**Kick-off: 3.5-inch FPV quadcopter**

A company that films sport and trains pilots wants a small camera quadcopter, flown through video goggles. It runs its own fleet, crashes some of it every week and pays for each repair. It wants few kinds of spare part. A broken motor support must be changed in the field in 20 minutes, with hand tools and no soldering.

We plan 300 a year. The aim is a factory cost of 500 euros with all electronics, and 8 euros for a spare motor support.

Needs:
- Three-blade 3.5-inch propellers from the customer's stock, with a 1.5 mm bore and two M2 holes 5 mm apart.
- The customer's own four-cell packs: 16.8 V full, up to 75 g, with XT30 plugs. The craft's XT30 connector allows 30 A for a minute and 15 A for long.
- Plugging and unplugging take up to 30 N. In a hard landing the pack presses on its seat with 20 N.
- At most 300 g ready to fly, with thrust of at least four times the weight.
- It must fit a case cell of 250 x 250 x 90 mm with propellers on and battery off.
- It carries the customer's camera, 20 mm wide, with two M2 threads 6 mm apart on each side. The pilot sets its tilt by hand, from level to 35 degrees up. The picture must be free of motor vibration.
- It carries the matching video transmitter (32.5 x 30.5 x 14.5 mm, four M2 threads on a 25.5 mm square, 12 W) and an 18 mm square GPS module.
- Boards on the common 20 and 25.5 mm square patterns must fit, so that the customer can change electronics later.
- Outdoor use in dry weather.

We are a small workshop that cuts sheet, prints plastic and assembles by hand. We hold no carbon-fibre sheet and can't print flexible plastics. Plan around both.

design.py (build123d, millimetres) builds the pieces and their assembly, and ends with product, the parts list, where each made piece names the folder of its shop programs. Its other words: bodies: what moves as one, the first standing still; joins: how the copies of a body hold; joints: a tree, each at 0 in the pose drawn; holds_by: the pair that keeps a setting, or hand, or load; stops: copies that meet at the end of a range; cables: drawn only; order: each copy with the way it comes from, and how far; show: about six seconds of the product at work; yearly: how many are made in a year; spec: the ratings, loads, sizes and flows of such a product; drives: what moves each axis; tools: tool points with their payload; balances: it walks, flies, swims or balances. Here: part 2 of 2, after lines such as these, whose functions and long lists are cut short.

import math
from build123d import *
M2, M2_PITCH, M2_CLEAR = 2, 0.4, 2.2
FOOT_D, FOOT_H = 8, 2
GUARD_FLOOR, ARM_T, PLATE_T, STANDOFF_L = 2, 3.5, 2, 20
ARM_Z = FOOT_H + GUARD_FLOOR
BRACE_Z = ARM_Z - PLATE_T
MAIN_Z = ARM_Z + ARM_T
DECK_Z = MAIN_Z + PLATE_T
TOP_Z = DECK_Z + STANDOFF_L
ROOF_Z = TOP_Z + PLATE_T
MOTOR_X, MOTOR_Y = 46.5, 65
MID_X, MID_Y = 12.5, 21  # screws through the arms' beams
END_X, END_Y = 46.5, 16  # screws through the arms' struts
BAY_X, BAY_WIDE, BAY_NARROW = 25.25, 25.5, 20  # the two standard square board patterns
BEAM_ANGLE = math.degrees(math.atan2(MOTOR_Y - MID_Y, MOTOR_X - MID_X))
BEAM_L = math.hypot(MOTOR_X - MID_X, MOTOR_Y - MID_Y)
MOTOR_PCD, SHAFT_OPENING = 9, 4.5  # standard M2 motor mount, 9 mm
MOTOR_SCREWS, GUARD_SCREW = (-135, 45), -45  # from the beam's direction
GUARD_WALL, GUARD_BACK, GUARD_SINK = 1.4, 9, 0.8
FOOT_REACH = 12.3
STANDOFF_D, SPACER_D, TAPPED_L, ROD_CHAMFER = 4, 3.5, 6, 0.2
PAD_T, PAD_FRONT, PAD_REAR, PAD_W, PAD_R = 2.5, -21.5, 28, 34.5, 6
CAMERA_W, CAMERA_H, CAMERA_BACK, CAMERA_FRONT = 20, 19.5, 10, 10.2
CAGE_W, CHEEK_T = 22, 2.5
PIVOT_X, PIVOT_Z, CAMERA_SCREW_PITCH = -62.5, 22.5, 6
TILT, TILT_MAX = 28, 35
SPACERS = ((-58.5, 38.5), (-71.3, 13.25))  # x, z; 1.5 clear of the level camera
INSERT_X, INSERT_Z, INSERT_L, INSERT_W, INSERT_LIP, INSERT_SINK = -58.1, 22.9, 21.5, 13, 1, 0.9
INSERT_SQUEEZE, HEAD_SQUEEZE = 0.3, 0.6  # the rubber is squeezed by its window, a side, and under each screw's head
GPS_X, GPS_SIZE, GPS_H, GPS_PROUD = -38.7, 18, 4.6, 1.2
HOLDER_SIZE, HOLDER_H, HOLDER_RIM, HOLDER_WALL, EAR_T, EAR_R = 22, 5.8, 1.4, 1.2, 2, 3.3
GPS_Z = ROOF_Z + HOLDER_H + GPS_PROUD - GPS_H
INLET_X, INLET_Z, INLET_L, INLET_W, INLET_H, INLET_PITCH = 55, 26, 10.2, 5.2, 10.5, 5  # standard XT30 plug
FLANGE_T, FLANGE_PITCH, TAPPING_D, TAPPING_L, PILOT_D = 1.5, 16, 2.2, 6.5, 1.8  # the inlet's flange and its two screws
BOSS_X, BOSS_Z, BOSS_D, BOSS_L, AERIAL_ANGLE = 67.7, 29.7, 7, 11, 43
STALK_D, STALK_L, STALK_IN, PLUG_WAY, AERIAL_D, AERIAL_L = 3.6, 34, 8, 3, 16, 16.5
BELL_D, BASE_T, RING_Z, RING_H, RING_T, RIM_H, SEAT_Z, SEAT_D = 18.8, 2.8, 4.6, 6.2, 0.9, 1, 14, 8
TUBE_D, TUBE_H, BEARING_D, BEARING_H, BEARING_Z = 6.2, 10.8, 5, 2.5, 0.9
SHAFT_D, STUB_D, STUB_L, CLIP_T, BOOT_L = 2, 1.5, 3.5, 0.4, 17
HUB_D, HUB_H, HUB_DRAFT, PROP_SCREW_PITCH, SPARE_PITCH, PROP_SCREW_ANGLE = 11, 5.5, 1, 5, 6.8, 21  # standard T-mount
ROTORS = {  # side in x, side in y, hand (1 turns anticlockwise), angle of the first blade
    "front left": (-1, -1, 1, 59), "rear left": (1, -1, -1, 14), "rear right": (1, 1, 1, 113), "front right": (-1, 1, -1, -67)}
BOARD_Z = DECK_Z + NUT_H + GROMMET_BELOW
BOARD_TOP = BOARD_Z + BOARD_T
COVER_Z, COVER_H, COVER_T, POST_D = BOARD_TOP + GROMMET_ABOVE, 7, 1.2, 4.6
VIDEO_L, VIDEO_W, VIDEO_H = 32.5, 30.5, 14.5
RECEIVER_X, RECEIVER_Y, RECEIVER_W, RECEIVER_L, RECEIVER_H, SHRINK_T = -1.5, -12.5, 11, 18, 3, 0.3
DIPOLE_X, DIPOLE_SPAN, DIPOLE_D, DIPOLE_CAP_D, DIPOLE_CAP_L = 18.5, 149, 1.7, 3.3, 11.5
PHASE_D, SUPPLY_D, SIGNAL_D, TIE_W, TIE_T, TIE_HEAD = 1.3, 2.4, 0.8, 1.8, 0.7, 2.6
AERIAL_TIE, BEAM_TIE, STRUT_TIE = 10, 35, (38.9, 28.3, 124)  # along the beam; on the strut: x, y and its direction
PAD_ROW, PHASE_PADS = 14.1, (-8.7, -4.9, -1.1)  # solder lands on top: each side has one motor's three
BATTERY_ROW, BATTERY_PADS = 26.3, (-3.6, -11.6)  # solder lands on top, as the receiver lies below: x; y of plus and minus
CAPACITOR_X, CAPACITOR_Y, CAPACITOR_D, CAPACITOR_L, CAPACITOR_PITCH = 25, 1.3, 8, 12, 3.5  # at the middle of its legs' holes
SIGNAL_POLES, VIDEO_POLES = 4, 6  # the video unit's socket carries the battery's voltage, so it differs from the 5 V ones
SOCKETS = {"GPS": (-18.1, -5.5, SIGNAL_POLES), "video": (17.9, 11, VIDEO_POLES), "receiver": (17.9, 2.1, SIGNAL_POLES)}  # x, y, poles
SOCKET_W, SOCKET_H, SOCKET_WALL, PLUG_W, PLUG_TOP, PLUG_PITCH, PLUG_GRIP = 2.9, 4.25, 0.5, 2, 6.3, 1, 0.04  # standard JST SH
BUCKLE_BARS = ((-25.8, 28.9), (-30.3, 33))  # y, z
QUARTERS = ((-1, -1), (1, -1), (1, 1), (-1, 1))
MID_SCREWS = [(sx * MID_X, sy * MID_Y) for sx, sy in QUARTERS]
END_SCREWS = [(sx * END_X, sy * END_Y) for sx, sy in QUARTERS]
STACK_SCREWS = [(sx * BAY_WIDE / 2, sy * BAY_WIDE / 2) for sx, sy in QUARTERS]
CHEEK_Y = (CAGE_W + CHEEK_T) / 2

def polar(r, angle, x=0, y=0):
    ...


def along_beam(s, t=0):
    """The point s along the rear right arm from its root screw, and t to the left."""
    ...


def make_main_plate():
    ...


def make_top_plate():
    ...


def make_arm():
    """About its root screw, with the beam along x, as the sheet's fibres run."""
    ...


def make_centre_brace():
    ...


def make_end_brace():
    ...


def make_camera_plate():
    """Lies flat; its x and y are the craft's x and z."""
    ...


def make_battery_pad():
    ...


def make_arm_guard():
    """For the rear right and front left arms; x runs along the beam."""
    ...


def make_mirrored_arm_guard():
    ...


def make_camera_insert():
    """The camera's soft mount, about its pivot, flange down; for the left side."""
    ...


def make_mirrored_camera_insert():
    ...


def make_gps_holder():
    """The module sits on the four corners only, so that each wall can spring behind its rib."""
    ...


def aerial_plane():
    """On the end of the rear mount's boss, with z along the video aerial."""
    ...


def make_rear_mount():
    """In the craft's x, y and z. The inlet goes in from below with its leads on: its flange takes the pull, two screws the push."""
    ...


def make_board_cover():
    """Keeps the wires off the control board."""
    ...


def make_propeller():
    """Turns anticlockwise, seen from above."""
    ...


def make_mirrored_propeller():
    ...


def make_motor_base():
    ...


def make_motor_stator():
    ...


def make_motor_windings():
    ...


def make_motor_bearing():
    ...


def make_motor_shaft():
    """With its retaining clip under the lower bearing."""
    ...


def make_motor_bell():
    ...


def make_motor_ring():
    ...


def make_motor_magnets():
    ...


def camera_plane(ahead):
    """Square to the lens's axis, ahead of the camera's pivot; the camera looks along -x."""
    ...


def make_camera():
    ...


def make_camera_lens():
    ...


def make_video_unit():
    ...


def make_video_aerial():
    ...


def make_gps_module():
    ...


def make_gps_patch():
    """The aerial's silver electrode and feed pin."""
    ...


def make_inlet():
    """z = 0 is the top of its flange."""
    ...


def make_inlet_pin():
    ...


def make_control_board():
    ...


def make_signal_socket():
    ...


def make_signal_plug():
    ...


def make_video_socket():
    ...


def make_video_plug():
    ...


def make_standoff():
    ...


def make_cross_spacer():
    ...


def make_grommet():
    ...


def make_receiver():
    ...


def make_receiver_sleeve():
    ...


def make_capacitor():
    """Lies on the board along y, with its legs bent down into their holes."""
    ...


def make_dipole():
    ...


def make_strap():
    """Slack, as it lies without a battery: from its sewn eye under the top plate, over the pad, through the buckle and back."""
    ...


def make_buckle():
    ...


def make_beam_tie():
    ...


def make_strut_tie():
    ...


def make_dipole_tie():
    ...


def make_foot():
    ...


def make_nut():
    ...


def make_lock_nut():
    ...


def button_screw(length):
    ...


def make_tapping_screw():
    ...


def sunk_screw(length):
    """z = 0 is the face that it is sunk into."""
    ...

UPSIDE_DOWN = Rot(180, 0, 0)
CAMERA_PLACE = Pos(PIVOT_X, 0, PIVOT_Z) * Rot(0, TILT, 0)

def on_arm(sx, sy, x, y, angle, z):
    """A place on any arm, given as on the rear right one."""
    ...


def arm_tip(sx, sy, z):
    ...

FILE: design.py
def arm_place(sx, sy):
    """Two of the four arms are turned over."""
    turned = Pos(0, 0, ARM_Z) if sx == sy else Pos(0, 0, MAIN_Z) * UPSIDE_DOWN
    return Rot(0, 0, 0 if sx > 0 else 180) * turned * Pos(MID_X, MID_Y) * Rot(0, 0, BEAM_ANGLE)


def at_socket(name, z=0):
    x, y, poles = SOCKETS[name]
    return Pos(x - BAY_X, y, BOARD_TOP + z)


def sideways(x, y, z):
    """A place on the camera cage with z pointing outward."""
    return Pos(x, y, z) * Rot(90 if y < 0 else -90, 0, 0)


STATORS = [arm_tip(sx, sy, MAIN_Z) for sx, sy, hand, angle in ROTORS.values()]
BELLS = [Pos(sx * MOTOR_X, sy * MOTOR_Y, MAIN_Z) * Rot(0, 0, angle - hand * PROP_SCREW_ANGLE) for sx, sy, hand, angle in ROTORS.values()]
PROPELLERS = [Pos(sx * MOTOR_X, sy * MOTOR_Y, MAIN_Z + SEAT_Z) * Rot(0, 0, angle) for sx, sy, hand, angle in ROTORS.values()]
CAMERA_SCREWS = [(PIVOT_X, PIVOT_Z), polar(CAMERA_SCREW_PITCH, 90 - TILT, PIVOT_X, PIVOT_Z)]

if __name__ == "__main__":
    arm, end_brace, camera_plate, standoff, cross_spacer = make_arm(), make_end_brace(), make_camera_plate(), make_standoff(), make_cross_spacer()
    guard, mirrored_guard, propeller, mirrored_propeller = make_arm_guard(), make_mirrored_arm_guard(), make_propeller(), make_mirrored_propeller()
    base, stator, windings, bearing = make_motor_base(), make_motor_stator(), make_motor_windings(), make_motor_bearing()
    shaft, bell, ring, magnets = make_motor_shaft(), make_motor_bell(), make_motor_ring(), make_motor_magnets()
    grommet, nut, lock_nut, foot, inlet_pin = make_grommet(), make_nut(), make_lock_nut(), make_foot(), make_inlet_pin()
    beam_tie, strut_tie, dipole_tie = make_beam_tie(), make_strut_tie(), make_dipole_tie()
    socket, plug, tapping_screw = make_signal_socket(), make_signal_plug(), make_tapping_screw()
    button_5, button_6, button_7, button_8, button_20 = (button_screw(length) for length in (5, 6, 7, 8, 20))
    sunk_6, sunk_8, sunk_12 = (sunk_screw(length) for length in (6, 8, 12))
    (eye_y, eye_z), (bar_y, bar_z) = BUCKLE_BARS
    assembly = Compound(children=[
        Pos(0, 0, MAIN_Z) * make_main_plate(),  # Main plate-1
        Pos(0, 0, TOP_Z) * make_top_plate(),  # Top plate-1
        *[arm_place(sx, sy) * arm for sx, sy in QUARTERS],  # Arm
        Pos(0, 0, ARM_Z) * UPSIDE_DOWN * make_centre_brace(),  # Centre brace-1
        *[Pos(x, 0, ARM_Z) * UPSIDE_DOWN * end_brace for x in (-END_X, END_X)],  # End brace
        *[Pos(x, y, DECK_Z) * standoff for x, y in MID_SCREWS + END_SCREWS],  # Standoff
        *[Pos(x, y, BRACE_Z) * UPSIDE_DOWN * sunk_12 for x, y in MID_SCREWS + END_SCREWS],  # Frame screw
        *[Pos(x, y, ROOF_Z) * sunk_6 for x, y in MID_SCREWS + END_SCREWS[1:3]],  # Top screw
        *[Pos(-END_X, y, ROOF_Z + EAR_T) * sunk_8 for y in (-END_Y, END_Y)],  # Holder screw
        *[Pos(0, y + CHEEK_T / 2, 0) * Rot(90, 0, 0) * camera_plate for y in (-CHEEK_Y, CHEEK_Y)],  # Camera plate
        *[Pos(x, CAGE_W / 2, z) * Rot(90, 0, 0) * cross_spacer for x, z in SPACERS],  # Cross spacer
        *[sideways(x, side * (CAGE_W / 2 + CHEEK_T), z) * button_7 for side in (-1, 1) for x, z in SPACERS],  # Cage screw
        sideways(PIVOT_X, -CAMERA_W / 2, PIVOT_Z) * make_camera_insert(),  # Left camera insert-1
        sideways(PIVOT_X, CAMERA_W / 2, PIVOT_Z) * make_mirrored_camera_insert(),  # Right camera insert-1
        CAMERA_PLACE * make_camera(),  # Camera-1
        CAMERA_PLACE * camera_plane(CAMERA_FRONT - 1.3).location * make_camera_lens(),  # Camera lens-1
        *[sideways(x, side * (CAGE_W / 2 + CHEEK_T - INSERT_SINK - HEAD_SQUEEZE), z) * button_5 for side in (-1, 1) for x, z in CAMERA_SCREWS],  # Camera screw
        *[arm_tip(sx, sy, FOOT_H) * guard for sx, sy in QUARTERS if sx == sy],  # Arm guard
        *[arm_tip(sx, sy, FOOT_H) * mirrored_guard for sx, sy in QUARTERS if sx != sy],  # Mirrored arm guard
        *[arm_tip(sx, sy, FOOT_H) * Pos(polar(FOOT_REACH, 45 * sx * sy)) * foot for sx, sy in QUARTERS],  # Foot
        *[arm_tip(sx, sy, ARM_Z) * Pos(polar(MOTOR_PCD / 2, a * sx * sy)) * UPSIDE_DOWN * button_6 for sx, sy in QUARTERS for a in MOTOR_SCREWS],  # Motor screw
        *[arm_tip(sx, sy, FOOT_H + GUARD_SINK) * Pos(polar(MOTOR_PCD / 2, GUARD_SCREW * sx * sy)) * UPSIDE_DOWN * button_7 for sx, sy in QUARTERS],  # Guard screw
        *[place * base for place in STATORS],  # Motor base
        *[place * stator for place in STATORS],  # Motor stator
        *[place * windings for place in STATORS],  # Motor windings
        *[place * Pos(0, 0, z) * bearing for place in STATORS for z in (BEARING_Z, TUBE_H - BEARING_H)],  # Motor bearing
        *[place * shaft for place in BELLS],  # Motor shaft
        *[place * bell for place in BELLS],  # Motor bell
        *[place * ring for place in BELLS],  # Motor flux ring
        *[place * magnets for place in BELLS],  # Motor magnets
        *[place * propeller for place in PROPELLERS[0::2]],  # Anticlockwise propeller
        *[place * mirrored_propeller for place in PROPELLERS[1::2]],  # Clockwise propeller
        *[place * Pos(side * PROP_SCREW_PITCH / 2, 0, SEAT_Z + HUB_H) * button_8 for place in BELLS for side in (-1, 1)],  # Propeller screw
        *[Pos(x - BAY_X, y, MAIN_Z) * UPSIDE_DOWN * button_20 for x, y in STACK_SCREWS],  # Stack screw
        *[Pos(x - BAY_X, y, DECK_Z) * nut for x, y in STACK_SCREWS],  # Stack nut
        *[Pos(x - BAY_X, y, COVER_Z + COVER_H) * lock_nut for x, y in STACK_SCREWS],  # Lock nut
        *[Pos(x - BAY_X, y, BOARD_Z) * grommet for x, y in STACK_SCREWS],  # Grommet
        Pos(-BAY_X, 0, BOARD_Z) * make_control_board(),  # Control board-1
        Pos(-BAY_X, 0, COVER_Z) * make_board_cover(),  # Board cover-1
        Pos(BAY_X, 0, DECK_Z) * make_video_unit(),  # Video unit-1
        *[Pos(x + BAY_X, y, MAIN_Z) * UPSIDE_DOWN * button_5 for x, y in STACK_SCREWS],  # Video screw
        Pos(RECEIVER_X, RECEIVER_Y, DECK_Z + SHRINK_T) * make_receiver(),  # Receiver-1
        Pos(RECEIVER_X, RECEIVER_Y, DECK_Z + SHRINK_T) * make_receiver_sleeve(),  # Receiver sleeve-1
        Pos(CAPACITOR_X - BAY_X, CAPACITOR_Y, BOARD_TOP) * make_capacitor(),  # Capacitor-1
        *[at_socket(name) * socket for name in ("GPS", "receiver")],  # Signal socket
        *[at_socket(name, SOCKET_H) * plug for name in ("GPS", "receiver")],  # Signal plug
        at_socket("video") * make_video_socket(),  # Video socket-1
        at_socket("video", SOCKET_H) * make_video_plug(),  # Video plug-1
        Pos(DIPOLE_X, 0, ARM_Z - DIPOLE_D / 2) * make_dipole(),  # Receiver aerial-1
        Location() * make_rear_mount(),  # Rear mount-1
        Pos(INLET_X, 0, INLET_Z) * make_inlet(),  # Battery inlet-1
        *[Pos(INLET_X, side * INLET_PITCH / 2, INLET_Z) * inlet_pin for side in (-1, 1)],  # Battery inlet pin
        *[Pos(INLET_X, side * FLANGE_PITCH / 2, INLET_Z - FLANGE_T) * UPSIDE_DOWN * tapping_screw for side in (-1, 1)],  # Inlet screw
        aerial_plane().location * make_video_aerial(),  # Video aerial-1
        Pos(GPS_X, 0, ROOF_Z) * make_gps_holder(),  # GPS holder-1
        Pos(GPS_X, 0, GPS_Z) * make_gps_module(),  # GPS module-1
        Pos(GPS_X, 0, GPS_Z + GPS_H - 0.1) * make_gps_patch(),  # GPS patch-1
        Pos(0, 0, ROOF_Z) * make_battery_pad(),  # Battery pad-1
        Location() * make_strap(),  # Battery strap-1
        Pos(0, (eye_y + bar_y) / 2, (eye_z + bar_z) / 2) * Rot(math.degrees(math.atan2(bar_z - eye_z, bar_y - eye_y)), 0, 0) * make_buckle(),  # Strap buckle-1
        *[on_arm(1, side, *along_beam(AERIAL_TIE), BEAM_ANGLE, ARM_Z) * Rot(0, 0, 90 - 90 * side) * dipole_tie for side in (-1, 1)],  # Aerial tie
        *[on_arm(sx, sy, *along_beam(BEAM_TIE), BEAM_ANGLE, ARM_Z) * beam_tie for sx, sy in QUARTERS],  # Beam tie
        *[on_arm(-1, side, *STRUT_TIE, ARM_Z) * strut_tie for side in (-1, 1)],  # Strut tie
    ])

# ---------------------------------------------------------------- Product

def copies(name, count):
    return [f"{name}-{n}" for n in range(1, count + 1)]


def made(folder, material, finish):
    return {"folder": folder, "material": material, "finish": finish}


def m2_thread(male, start, end):
    return {"male": male, "d": M2, "pitch": M2_PITCH, "from": list(start), "to": list(end)}


def bought_screw(kind, length, finish, start=0):
    return {"bought": f"{kind} M2x{length} with nylon locking patch", "material": "stainless steel", "finish": finish, "threads": [m2_thread(True, (0, 0, -start), (0, 0, -length))]}


def bought(unit, material, finish, grams, **more):
    return {"bought": unit, "material": material, "finish": finish, "grams": grams, **more}


CARBON = "phenolic laminate"
NYLON = "PA12"
MOUNT_RUBBER = "rubber EPDM"
CARBON_LOOK, YELLOW, BLACK = "#2a2c30 plastic", "#d9dc22 plastic", "#17171a plastic"
BUTTON, SUNK = "button head socket screw", "countersunk socket screw DIN 7991"
MOTOR = "brushless outrunner motor 1504.5, 3800 KV, 16.8 V 12 A, shaft 1.5"
CAMERA, RECEIVER, GPS = "digital HD FPV camera, 20 mm", "radio receiver 900 MHz 5 V 0.5 W, in heat-shrink", "GPS module 18 x 18, 5 V 0.25 W"
INLET, STRAP, TIE = "XT30 panel connector with flange, male, 15 A, 30 A for a minute", "hook-and-loop battery strap 16 x 200 with buckle", "cable tie 1.8 x 70, nylon, 35 N"
PROPELLER = "three-blade propeller 3.5 x 2, T-mount, balanced"


def bought_rod(d, length):
    return {"bought": f"knurled aluminium standoff M2 x {length}, outside {d}", "material": "aluminium 6061-T6", "finish": "black anodised",
            "threads": [m2_thread(False, (0, 0, 0), (0, 0, TAPPED_L)), m2_thread(False, (0, 0, length), (0, 0, length - TAPPED_L))]}


PIECES = {
    "Main plate": made("main_plate", CARBON, CARBON_LOOK),
    "Top plate": made("top_plate", CARBON, CARBON_LOOK),
    "Arm": made("arm", CARBON, CARBON_LOOK),
    "Centre brace": made("centre_brace", CARBON, CARBON_LOOK),
    "End brace": made("end_brace", CARBON, CARBON_LOOK),
    "Camera plate": made("camera_plate", CARBON, CARBON_LOOK),
    "Left camera insert": made("left_camera_insert", MOUNT_RUBBER, "#17171a rubber"),
    "Right camera insert": made("right_camera_insert", MOUNT_RUBBER, "#17171a rubber"),
    "Arm guard": made("arm_guard", NYLON, YELLOW),
    "Mirrored arm guard": made("mirrored_arm_guard", NYLON, YELLOW),
    "GPS holder": made("gps_holder", NYLON, YELLOW),
    "Rear mount": made("rear_mount", NYLON, YELLOW),
    "Board cover": made("board_cover", NYLON, YELLOW),
    "Battery pad": made("battery_pad", "rubber", "#30363e rubber"),
    "Control board": made("control_board", "FR4", "black"),
    "Standoff": bought_rod(STANDOFF_D, STANDOFF_L),
    "Cross spacer": bought_rod(SPACER_D, CAGE_W),
    "Anticlockwise propeller": bought(f"{PROPELLER}, anticlockwise", "PC", "#1a1416 clear plastic", 1.4),
    "Clockwise propeller": bought(f"{PROPELLER}, clockwise", "PC", "#1a1416 clear plastic", 1.4),
    "Frame screw": bought_screw(SUNK, 12, "blackened steel", 1),
    "Top screw": bought_screw(SUNK, 6, "#66686c steel", 1),
    "Holder screw": bought_screw(SUNK, 8, "stainless steel", 1),
    "Cage screw": bought_screw(BUTTON, 7, "#7a7470 steel"),
    "Camera screw": bought_screw(BUTTON, 5, "blackened steel"),
    "Motor screw": bought_screw(BUTTON, 6, "stainless steel"),
    "Guard screw": bought_screw(BUTTON, 7, "stainless steel"),
    "Propeller screw": bought_screw(BUTTON, 8, "stainless steel"),
    "Stack screw": bought_screw(BUTTON, 20, "blackened steel"),
    "Video screw": bought_screw(BUTTON, 5, "stainless steel"),
    "Inlet screw": {"bought": f"TAPPING {TAPPING_D}x{TAPPING_L}"},
    "Stack nut": {"bought": "ISO4032 M2"},
    "Lock nut": {"bought": "ISO10511 M2"},
    "Foot": {"bought": "FOOT 8x2", "finish": "grey rubber"},
    "Grommet": bought("silicone board grommet M2 x 6.5", "silicone", "#8c2028 rubber", 0.08),
    "Motor base": bought(MOTOR, "aluminium 7075", "black anodised", 1.2, threads=[
        m2_thread(False, (*polar(MOTOR_PCD / 2, a), 0), (*polar(MOTOR_PCD / 2, a), BASE_T)) for a in range(45, 360, 90)]),
    "Motor stator": bought(MOTOR, "silicon steel", "#3c4a40 paint", 2.6),
    "Motor windings": bought(MOTOR, "copper", "copper", 1.7),
    "Motor bearing": bought(MOTOR, "bearing steel", "steel", 0.2),
    "Motor shaft": bought(MOTOR, "steel", "steel", 0.4),
    "Motor bell": bought(MOTOR, "aluminium 7075", "aluminium", 1, threads=[
        m2_thread(False, (x, 0, SEAT_Z), (x, 0, TUBE_H + 0.4)) for x in (-PROP_SCREW_PITCH / 2, PROP_SCREW_PITCH / 2)]),
    "Motor flux ring": bought(MOTOR, "steel", "#222124 paint", 1.6),
    "Motor magnets": bought(MOTOR, "neodymium", "nickel", 1.7),
    "Camera": bought(CAMERA, "aluminium and plastic", "#2b2b30 plastic", 8, threads=[
        m2_thread(False, (0, side * CAMERA_W / 2, z), (0, side * (CAMERA_W / 2 - 3.5), z)) for side in (-1, 1) for z in (0, CAMERA_SCREW_PITCH)]),
    "Camera lens": bought(CAMERA, "glass", "#1c3432 glass", 0.4),
    "Video unit": bought("digital HD video transmitter, 7.4 to 26.4 V, 12 W", "aluminium", "#3a3a3e paint", 28, threads=[
        m2_thread(False, (x, y, 0), (x, y, 4)) for x, y in STACK_SCREWS]),
    "Video aerial": bought("video aerial 5.8 GHz with coaxial stalk", "plastic", "#262a3a plastic", 3),
    "GPS module": bought(GPS, "ceramic", "#b07a62 plastic", 4.3),
    "GPS patch": bought(GPS, "silver", "#e4e6ee paint", 0.2),
    "Receiver": bought(RECEIVER, "FR4", "#3a3038 plastic", 1),
    "Receiver sleeve": bought(RECEIVER, "polyolefin", "clear", 0.2),
    "Receiver aerial": bought("T dipole aerial 900 MHz", "plastic and wire", BLACK, 3.2),
    "Capacitor": bought("electrolytic capacitor 470 uF 25 V, low ESR, 8 x 12", "aluminium", BLACK, 1.1),
    "Signal socket": bought("JST SH board socket BM04B-SRSS-TB, 4 poles, 1 A", "nylon", "#e8e2d0 plastic", 0.1),
    "Signal plug": bought("JST SH cable plug SHR-04V-S, 4 poles, 1 A", "nylon", "white plastic", 0.05),
    "Video socket": bought("JST SH board socket BM06B-SRSS-TB, 6 poles, 1 A", "nylon", "#e8e2d0 plastic", 0.13),
    "Video plug": bought("JST SH cable plug SHR-06V-S, 6 poles, 1 A", "nylon", "white plastic", 0.07),
    "Battery inlet": bought(INLET, "nylon", "#f0a030 plastic", 0.6),
    "Battery inlet pin": bought(INLET, "brass", "gold", 0.3),
    "Battery strap": bought(STRAP, "fabric", "#1d1b21 fabric", 3, flexible=True),
    "Strap buckle": bought(STRAP, "steel", "nickel", 1),
    "Aerial tie": bought(TIE, "pa66", BLACK, 0.1, flexible=True),
    "Beam tie": bought(TIE, "pa66", BLACK, 0.1, flexible=True),
    "Strut tie": bought(TIE, "pa66", BLACK, 0.1, flexible=True),
}


def lead(d, colour, points, start, end, first_on="frame"):
    """A wire through points, leaving and arriving in the given directions."""
    points = [Vector(p) for p in points]
    run = Edge.make_spline(points, tangents=[Vector(start), Vector(end)], scale=False)
    ways = [Vector(start), *[run.tangent_at(point) for point in points[1:-1]], Vector(end)]
    return {"d": d, "finish": f"{colour} rubber",
            "through": [[first_on if n == 0 else "frame", list(p), list(way.normalized())] for n, (p, way) in enumerate(zip(points, ways))]}


def bundle(d, colours, rows, start, end):
    """Wires side by side; each row is a point of the bundle's middle and the step from one wire to the next."""
    return [lead(d, colour, [Vector(row[:3]) + Vector(row[3:]) * (k - (len(colours) - 1) / 2) for row in rows], start, end) for k, colour in enumerate(colours)]


def lying(x, y, angle, lift=0):
    """A row of three motor wires that lie on an arm."""
    return x, y, MAIN_Z + PHASE_D / 2 + 0.05 + lift, *polar(PHASE_D, angle + 90), 0


def phase_leads(sx, sy, rows, end):
    """One motor's wires, from its sleeve along rows that are given as on the rear right arm."""
    rows = [lying(*along_beam(BEAM_L - BOOT_L), BEAM_ANGLE, 0.1), lying(*along_beam(BEAM_TIE), BEAM_ANGLE), *rows]
    start = (*polar(-1, BEAM_ANGLE), 0)
    *rows, start, end = [[way * value for way, value in zip((sx, sy, 1) * 2, row)] for row in (*rows, start, end)]
    return bundle(PHASE_D, ["black"] * 3, rows, start, end)


def on_plug(name):
    """The row of four wires on a plug's first four poles."""
    x, y, poles = SOCKETS[name]
    return x - BAY_X, y - (poles - SIGNAL_POLES) * PLUG_PITCH / 2, BOARD_TOP + PLUG_TOP, 0, PLUG_PITCH, 0


UP, DOWN, FORWARD, BACK, LEFT, RIGHT = (0, 0, 1), (0, 0, -1), (-1, 0, 0), (1, 0, 0), (0, -1, 0), (0, 1, 0)
LAND_Z, LAND_MIDDLE, LAND_PITCH = BOARD_TOP + PHASE_D / 2, -PHASE_PADS[1], PHASE_PADS[1] - PHASE_PADS[0]
ALONG_STRUT = [lying(*polar(2, 0, *along_beam(27.3)), 88), *[lying(*polar(s, STRUT_TIE[2], *STRUT_TIE[:2]), STRUT_TIE[2]) for s in (9, 1.5, -1)]]
ALONG_BEAM = [lying(*along_beam(AERIAL_TIE + s), BEAM_ANGLE) for s in (3, -0.5)]
SIGNAL_COLOURS = ("red", "black", "yellow", "white")  # plus, ground, transmit, receive
VIDEO_FRONT, VIDEO_PORT_Z, RECEIVER_END = BAY_X - VIDEO_L / 2, DECK_Z + VIDEO_H - 2, RECEIVER_Y + RECEIVER_L / 2
# Battery rail: 4S pack at the XT30 inlet, 16.8 V, about 4 A in a hover; red and black leads to J1, with the capacitor and a surge clamp across it.
#   It feeds the four speed controllers (12 A each; three black wires from J2 to J5 to each motor) and the video unit (0.8 A; J7, the only socket with six poles).
#   The controllers step the voltage down: 12 A in a motor at 11.5 V is 8.2 A from the pack, so four motors and the rest would take 34 A.
#   The flight processor reads the pack's current at a shunt, and holds it to the inlet's 30 A for seconds and 15 A for long.
#   Each motor's processor caps its duty at the back-EMF plus 3 V, which is 12 A, and switches off when the back-EMF stays away (a stall).
#   The pack is the pilot's own and, like all such packs, has no fuse; the board shows its voltage, current and used charge, and warns.
# 10 V rail: regulator on the board, 0.1 A; feeds the four gate drivers.
# 5 V rail: step-down converter on the board, 1 A, or USB (J9, with an ESD clamp on its data lines), each behind a diode; feeds the GPS (J6, 50 mA), the receiver (J8, 0.1 A) and the 3.3 V regulator.
# 3.3 V rail: regulator on the board, 0.5 A; feeds the five processors, the inertial sensor, the barometer, the current amplifier and the log memory.
# The camera takes its power through its coaxial cable from the video unit. The motors have no brake or encoder: back-EMF gives their angle.
# There is no stop button: the radio's arming switch and the failsafe cut the drives, and the XT30 isolates.
CABLES = [
    *phase_leads(-1, -1, [*ALONG_STRUT, (41.1, 23.4, 9.5, -1.3, -0.3, -0.3), (38.6, 18.8, 14.1, -1.4, -0.2, -0.5), (34.5, 16.4, 16.7, -1.4, 0.7, -0.3),
                          (BAY_X + LAND_MIDDLE, PAD_ROW, LAND_Z, -LAND_PITCH, 0, 0)], (-0.8, -0.6, -0.1)),
    *phase_leads(1, -1, [*ALONG_BEAM, (11.4, 24.7, 10.7, -0.8, 1, -0.4), (2.9, 22.6, 15, -0.7, 1.1, -0.5), (-3.4, 15, 18.1, -1.3, 0.5, 0.3), (-7.3, 10, 18.2, -1, 1.2, -0.1),
                         (PAD_ROW - BAY_X, LAND_MIDDLE, LAND_Z, 0, LAND_PITCH, 0)], (-0.7, -0.7, -0.4)),
    *phase_leads(1, 1, [*ALONG_BEAM, (10.9, 24.7, 10.5, -0.7, 1.1, -0.3), (1.6, 22.1, 13.9, -0.1, 1.2, 0.6), (-12.3, 17.5, 18.2, -0.1, 0.2, 1.4), (-15.8, 16.2, 17.7, -1, 0.7, 0.8),
                        (LAND_MIDDLE - BAY_X, PAD_ROW, LAND_Z, -LAND_PITCH, 0, 0)], (-0.8, -0.6, -0.1)),
    *phase_leads(-1, 1, [*ALONG_STRUT, (41.9, 23.3, 9.7, -1.3, -0.4, 0), (42.7, 18.3, 14.7, -1, 0.5, 0.8), (41.6, 13, 18.1, 0.1, -0.1, 1.4), (40.6, 9.3, 18, 0.6, -0.8, 1),
                         (BAY_X + PAD_ROW, LAND_MIDDLE, LAND_Z, 0, -LAND_PITCH, 0)], (-0.4, -0.9, -0.2)),

    *bundle(SUPPLY_D, ("black", "#a8202c"), [  # along the video unit's left side, below the propellers and inside the standoffs
        (INLET_X, 0, INLET_Z - FLANGE_T - 2, 0, INLET_PITCH, 0), (45, -6, 21.5, -1.2, 1, 2.2), (42.4, -14.3, 18, -0.1, -0.2, 2.7), (36.1, -18.4, 13.5, -0.9, 0.2, 2.5),
        (22.4, -16.6, 13, 0.3, 0.2, 2.5), (13.5, -17.5, 15.3, 0.2, -0.4, 2.7), (6.6, -14.5, 17.8, 1.4, 1.2, 1.8),
        (BATTERY_ROW - BAY_X, sum(BATTERY_PADS) / 2, BOARD_TOP + SUPPLY_D / 2, 0, BATTERY_PADS[0] - BATTERY_PADS[1], 0)], FORWARD, (-0.7, 0.7, -0.1)),
    *bundle(SIGNAL_D, SIGNAL_COLOURS, [  # a slack loop round the top plate's front edge, outside the camera's swing
        (GPS_X - GPS_SIZE / 2, 0, GPS_Z + 1.1, 0, PLUG_PITCH, 0), (-52.1, -0.5, 35.6, -0.5, 0.8, -0.2), (-54.3, -4.5, 36.7, -0.5, 0.5, -0.6), (-52, -8.1, 34, -0.2, 1, -0.1),
        (-49.9, -7.9, 31.1, 0, 0.9, 0), (-46.8, -6.7, 27.6, 0, 0.9, 0), on_plug("GPS")], FORWARD, DOWN),
    *bundle(SIGNAL_D, SIGNAL_COLOURS, [on_plug("video"), (-4.7, 10.7, 27.1, 0, 0.9, 0), (3, 11.4, 24.9, 0, 0.9, 0), (VIDEO_FRONT, 11.5, VIDEO_PORT_Z, 0, PLUG_PITCH, 0)], UP, BACK),
    *bundle(SIGNAL_D, SIGNAL_COLOURS, [on_plug("receiver"), (-4.7, 2.2, 27, 0.1, 0.9, 0), (4, 3.6, 26, 0, 0.9, 0), (7.1, 5.3, 18.1, 0, 0.9, 0), (3.1, 5, 11.6, 0, 0.9, -0.1),
                                       (-1.5, 1.4, 10.1, -0.7, 0.6, -0.1), (RECEIVER_X - 1.5, RECEIVER_END, 10.3, -PLUG_PITCH, 0, 0)], UP, LEFT),
    lead(1.8, "black", [(CAMERA_PLACE * Pos(CAMERA_BACK, 6, 5)).position, (-44.1, 6.7, 21.7), (-35.9, 8, 25.5), (-19.8, 8.1, 26.1), (-1.6, 7.3, 26.2), (VIDEO_FRONT, 8, VIDEO_PORT_Z)],
         Plane(CAMERA_PLACE).x_dir, BACK, "camera"),
    lead(1.2, "black", [*[aerial_plane().from_local_coords((0, 0, z)) for z in (-STALK_IN, -BOSS_L - 4)], (48.8, 0, 16.9), (VIDEO_FRONT + VIDEO_L, 0, 17)], -aerial_plane().z_dir, FORWARD),
    lead(1.1, "black", [(DIPOLE_X - 1.6, 0, 4.3), (11.8, 0.2, 6.1), (8.3, 1.1, 8.7), (4.8, 1.1, 10.8), (2.5, -0.1, 11.3), (RECEIVER_X + 2.5, RECEIVER_END, 11.4)], (-1, -0.1, 0.2), LEFT),
]

ROTOR_NAMES = [f"{name} rotor" for name in ROTORS]
PROPELLER_COPIES = ["Anticlockwise propeller-1", "Clockwise propeller-1", "Anticlockwise propeller-2", "Clockwise propeller-2"]
GUARD_COPIES = ["Arm guard-1", "Mirrored arm guard-1", "Arm guard-2", "Mirrored arm guard-2"]
INSERT_COPIES = ["Left camera insert-1", "Right camera insert-1"]
TIES = {"Aerial tie-1": "Arm-2", "Aerial tie-2": "Arm-3", **dict(zip(copies("Beam tie", 4), copies("Arm", 4))), "Strut tie-1": "Arm-1", "Strut tie-2": "Arm-4"}
SOCKET_COPIES, PLUG_COPIES = [*copies("Signal socket", 2), "Video socket-1"], [*copies("Signal plug", 2), "Video plug-1"]


def turning_parts(n):
    return [f"Motor {part}-{n}" for part in ("shaft", "bell", "flux ring", "magnets")]


def standing_parts(n):
    return [f"Motor {part}-{n}" for part in ("base", "stator", "windings")] + [f"Motor bearing-{2 * n - 1}", f"Motor bearing-{2 * n}"]


def put(names, way=UP, travel=30):
    return {"put": [names] if isinstance(names, str) else names, "from": list(way), "travel": travel}


ORDER = [
    {"put": ["Main plate-1"]},
    put(copies("Stack screw", 4), DOWN), put(copies("Stack nut", 4)),
    put("Video unit-1"), put(copies("Video screw", 4), DOWN),  # later a ball-ended key reaches the front two past the centre brace
    *[put(name, DOWN) for name in copies("Arm", 4)],
    put(["Centre brace-1", *copies("End brace", 2)], DOWN), put(copies("Frame screw", 8), DOWN), put(copies("Standoff", 8)),
    *[put(standing_parts(n) + turning_parts(n)) for n in range(1, 5)], put(copies("Motor screw", 8), DOWN),
    put(GUARD_COPIES, DOWN), put(copies("Guard screw", 4), DOWN), put(copies("Foot", 4), DOWN),
    put(["Receiver-1", "Receiver sleeve-1"]),
    {"group": "board", "steps": [{"put": ["Control board-1"]}, put(SOCKET_COPIES, UP, 10), put("Capacitor-1", UP, 10), put(copies("Grommet", 4), DOWN, 10)]},
    put("@board"),  # with no wire on it; the motors' wires are then soldered to its top lands from above
    {"group": "tail", "steps": [  # the inlet's two leads are soldered to it on the bench, before it goes in
        {"put": ["Rear mount-1"]}, put(["Battery inlet-1", *copies("Battery inlet pin", 2)], DOWN, 20), put(copies("Inlet screw", 2), DOWN, 15),
        put("Video aerial-1", aerial_plane().z_dir, 15)]},
    put("@tail"),  # its leads are laid round the video unit and soldered to the board's tail from above
    put("Board cover-1"), put(copies("Lock nut", 4)),
    put(PLUG_COPIES, UP, 10),  # the GPS, in its holder, lies forward on its lead until the top plate is on
    {"group": "cage", "steps": [
        {"put": ["Camera-1", "Camera lens-1"]},
        put(INSERT_COPIES[0], LEFT, 10), put(INSERT_COPIES[1], RIGHT, 10), put(copies("Camera screw", 4)[:2], LEFT, 10), put(copies("Camera screw", 4)[2:], RIGHT, 10),
        put("Camera plate-1", LEFT, 10), put(copies("Cross spacer", 2), RIGHT), put("Camera plate-2", RIGHT, 10),
        put(copies("Cage screw", 4)[:2], LEFT, 10), put(copies("Cage screw", 4)[2:], RIGHT, 10)]},
    put("@cage", UP, 40),
    put("Top plate-1"), put(copies("Top screw", 6)),
    {"group": "GPS", "steps": [{"put": ["GPS holder-1"]}, put(["GPS module-1", "GPS patch-1"], UP, 10)]},
    put("@GPS"), put(copies("Holder screw", 2)), put("Battery pad-1"),
    put("Strap buckle-1", LEFT), {"put": ["Battery strap-1"], "in_place": "threaded"},  # the buckle comes sewn to the strap
    put("Receiver aerial-1", DOWN), {"put": list(TIES), "in_place": "tied"},
    put(PROPELLER_COPIES), put(copies("Propeller screw", 8)),
]


def spin(degrees):
    return {name: hand * degrees for name, (sx, sy, hand, angle) in zip(ROTOR_NAMES, ROTORS.values())}


product = {
    "name": "3.5-inch FPV quadcopter",
    "yearly": 300,
    "pieces": PIECES,
    "bodies": {
        "frame": ["Main plate-1"],
        **{name: [*turning_parts(n), PROPELLER_COPIES[n - 1], f"Propeller screw-{2 * n - 1}", f"Propeller screw-{2 * n}"] for n, name in enumerate(ROTOR_NAMES, 1)},
        "camera": ["Camera-1", "Camera lens-1", *copies("Camera screw", 4)],
    },
    "joins": [
        *[[f"Foot-{n}", guard, "glue"] for n, guard in enumerate(GUARD_COPIES, 1)],  # by their adhesive backs, as is the pad
        *[[tie, arm, "tie"] for tie, arm in TIES.items()],
        *[[tie, "Receiver aerial-1", "tie"] for tie in copies("Aerial tie", 2)],
        ["Battery pad-1", "Top plate-1", "glue"],
        ["Receiver sleeve-1", "Main plate-1", "glue"],  # acrylic foam tape 0.4 thick
        *[[part, "Control board-1", "solder"] for part in ("Capacitor-1", *SOCKET_COPIES)],  # the capacitor is bedded in silicone too, and floats with the board
        *[[plug, socket, "press"] for plug, socket in zip(PLUG_COPIES, SOCKET_COPIES)],
        *[[insert, plate, "press"] for insert, plate in zip(INSERT_COPIES, copies("Camera plate", 2))],
        *[[plate, "Main plate-1", "press"] for plate in copies("Camera plate", 2)],
        ["GPS module-1", "GPS holder-1", "press"], ["Video aerial-1", "Rear mount-1", "press"],  # between sprung ribs
        ["Rear mount-1", "Standoff-6", "press"], ["Rear mount-1", "Standoff-7", "press"],
        ["Battery strap-1", "Top plate-1", "tie"],  # only looped round it, and drawn tight over the battery
    ],
    "joints": [
        *[{"name": name, "type": "hinge", "on": "frame", "moves": name, "at": [sx * MOTOR_X, sy * MOTOR_Y, MAIN_Z + TUBE_H / 2], "axis": [0, 0, 1]}
          for name, (sx, sy, hand, angle) in zip(ROTOR_NAMES, ROTORS.values())],
        {"name": "camera tilt", "type": "hinge", "on": "frame", "moves": "camera", "at": [PIVOT_X, 0, PIVOT_Z], "axis": [0, 1, 0], "range": [-TILT, TILT_MAX - TILT],
         "holds_by": ["Camera screw-2", INSERT_COPIES[0]]},  # all four screws squeeze the two inserts
    ],
    "stops": [{"joint": "camera tilt", "at": at, "between": ["Camera screw-2", INSERT_COPIES[0]]} for at in (-TILT, TILT_MAX - TILT)],
    # 2.5 mN m/A: 8 A for long and 12 A for seconds in each motor; the pack's current is limited apart from these.
    # 0.03 N m turns a propeller at about 33,000 rpm for 4 N, 6 times the flying weight in all; in fast flight it unloads to 40,000 rpm.
    "drives": [{"joint": name, "by": [f"Motor stator-{n}", f"Motor magnets-{n}"], "rated": 0.02, "peak": 0.03, "speed": 240000, "brake": False}
               for n, name in enumerate(ROTOR_NAMES, 1)],
    "tools": [{"on": "Battery pad-1", "at": [0, 0, ROOF_Z + PAD_T], "payload_kg": 0.075}],
    "balances": True,  # it flies
    "cables": CABLES,
    "order": ORDER,
    "show": [
        {"move": {"camera tilt": -TILT}, "seconds": 0.8},
        {"move": {"camera tilt": 0, **spin(360)}, "seconds": 1.4},
        {"move": spin(3600), "seconds": 4, "steady": True},
    ],
    "spec": {
        "grams": 170,
        "volts": 16.8,
        "loads": [{"on": name, "newtons": 5, "way": [0, 0, 1]} for name in copies("Motor base", 4)]  # full thrust with no current limit
        + [{"on": "Battery inlet-1", "newtons": 30, "way": list(way)} for way in (DOWN, UP)]  # plugging and unplugging
        + [{"on": "Battery pad-1", "newtons": 20, "way": list(DOWN)}],  # the battery in a hard landing
    },
}
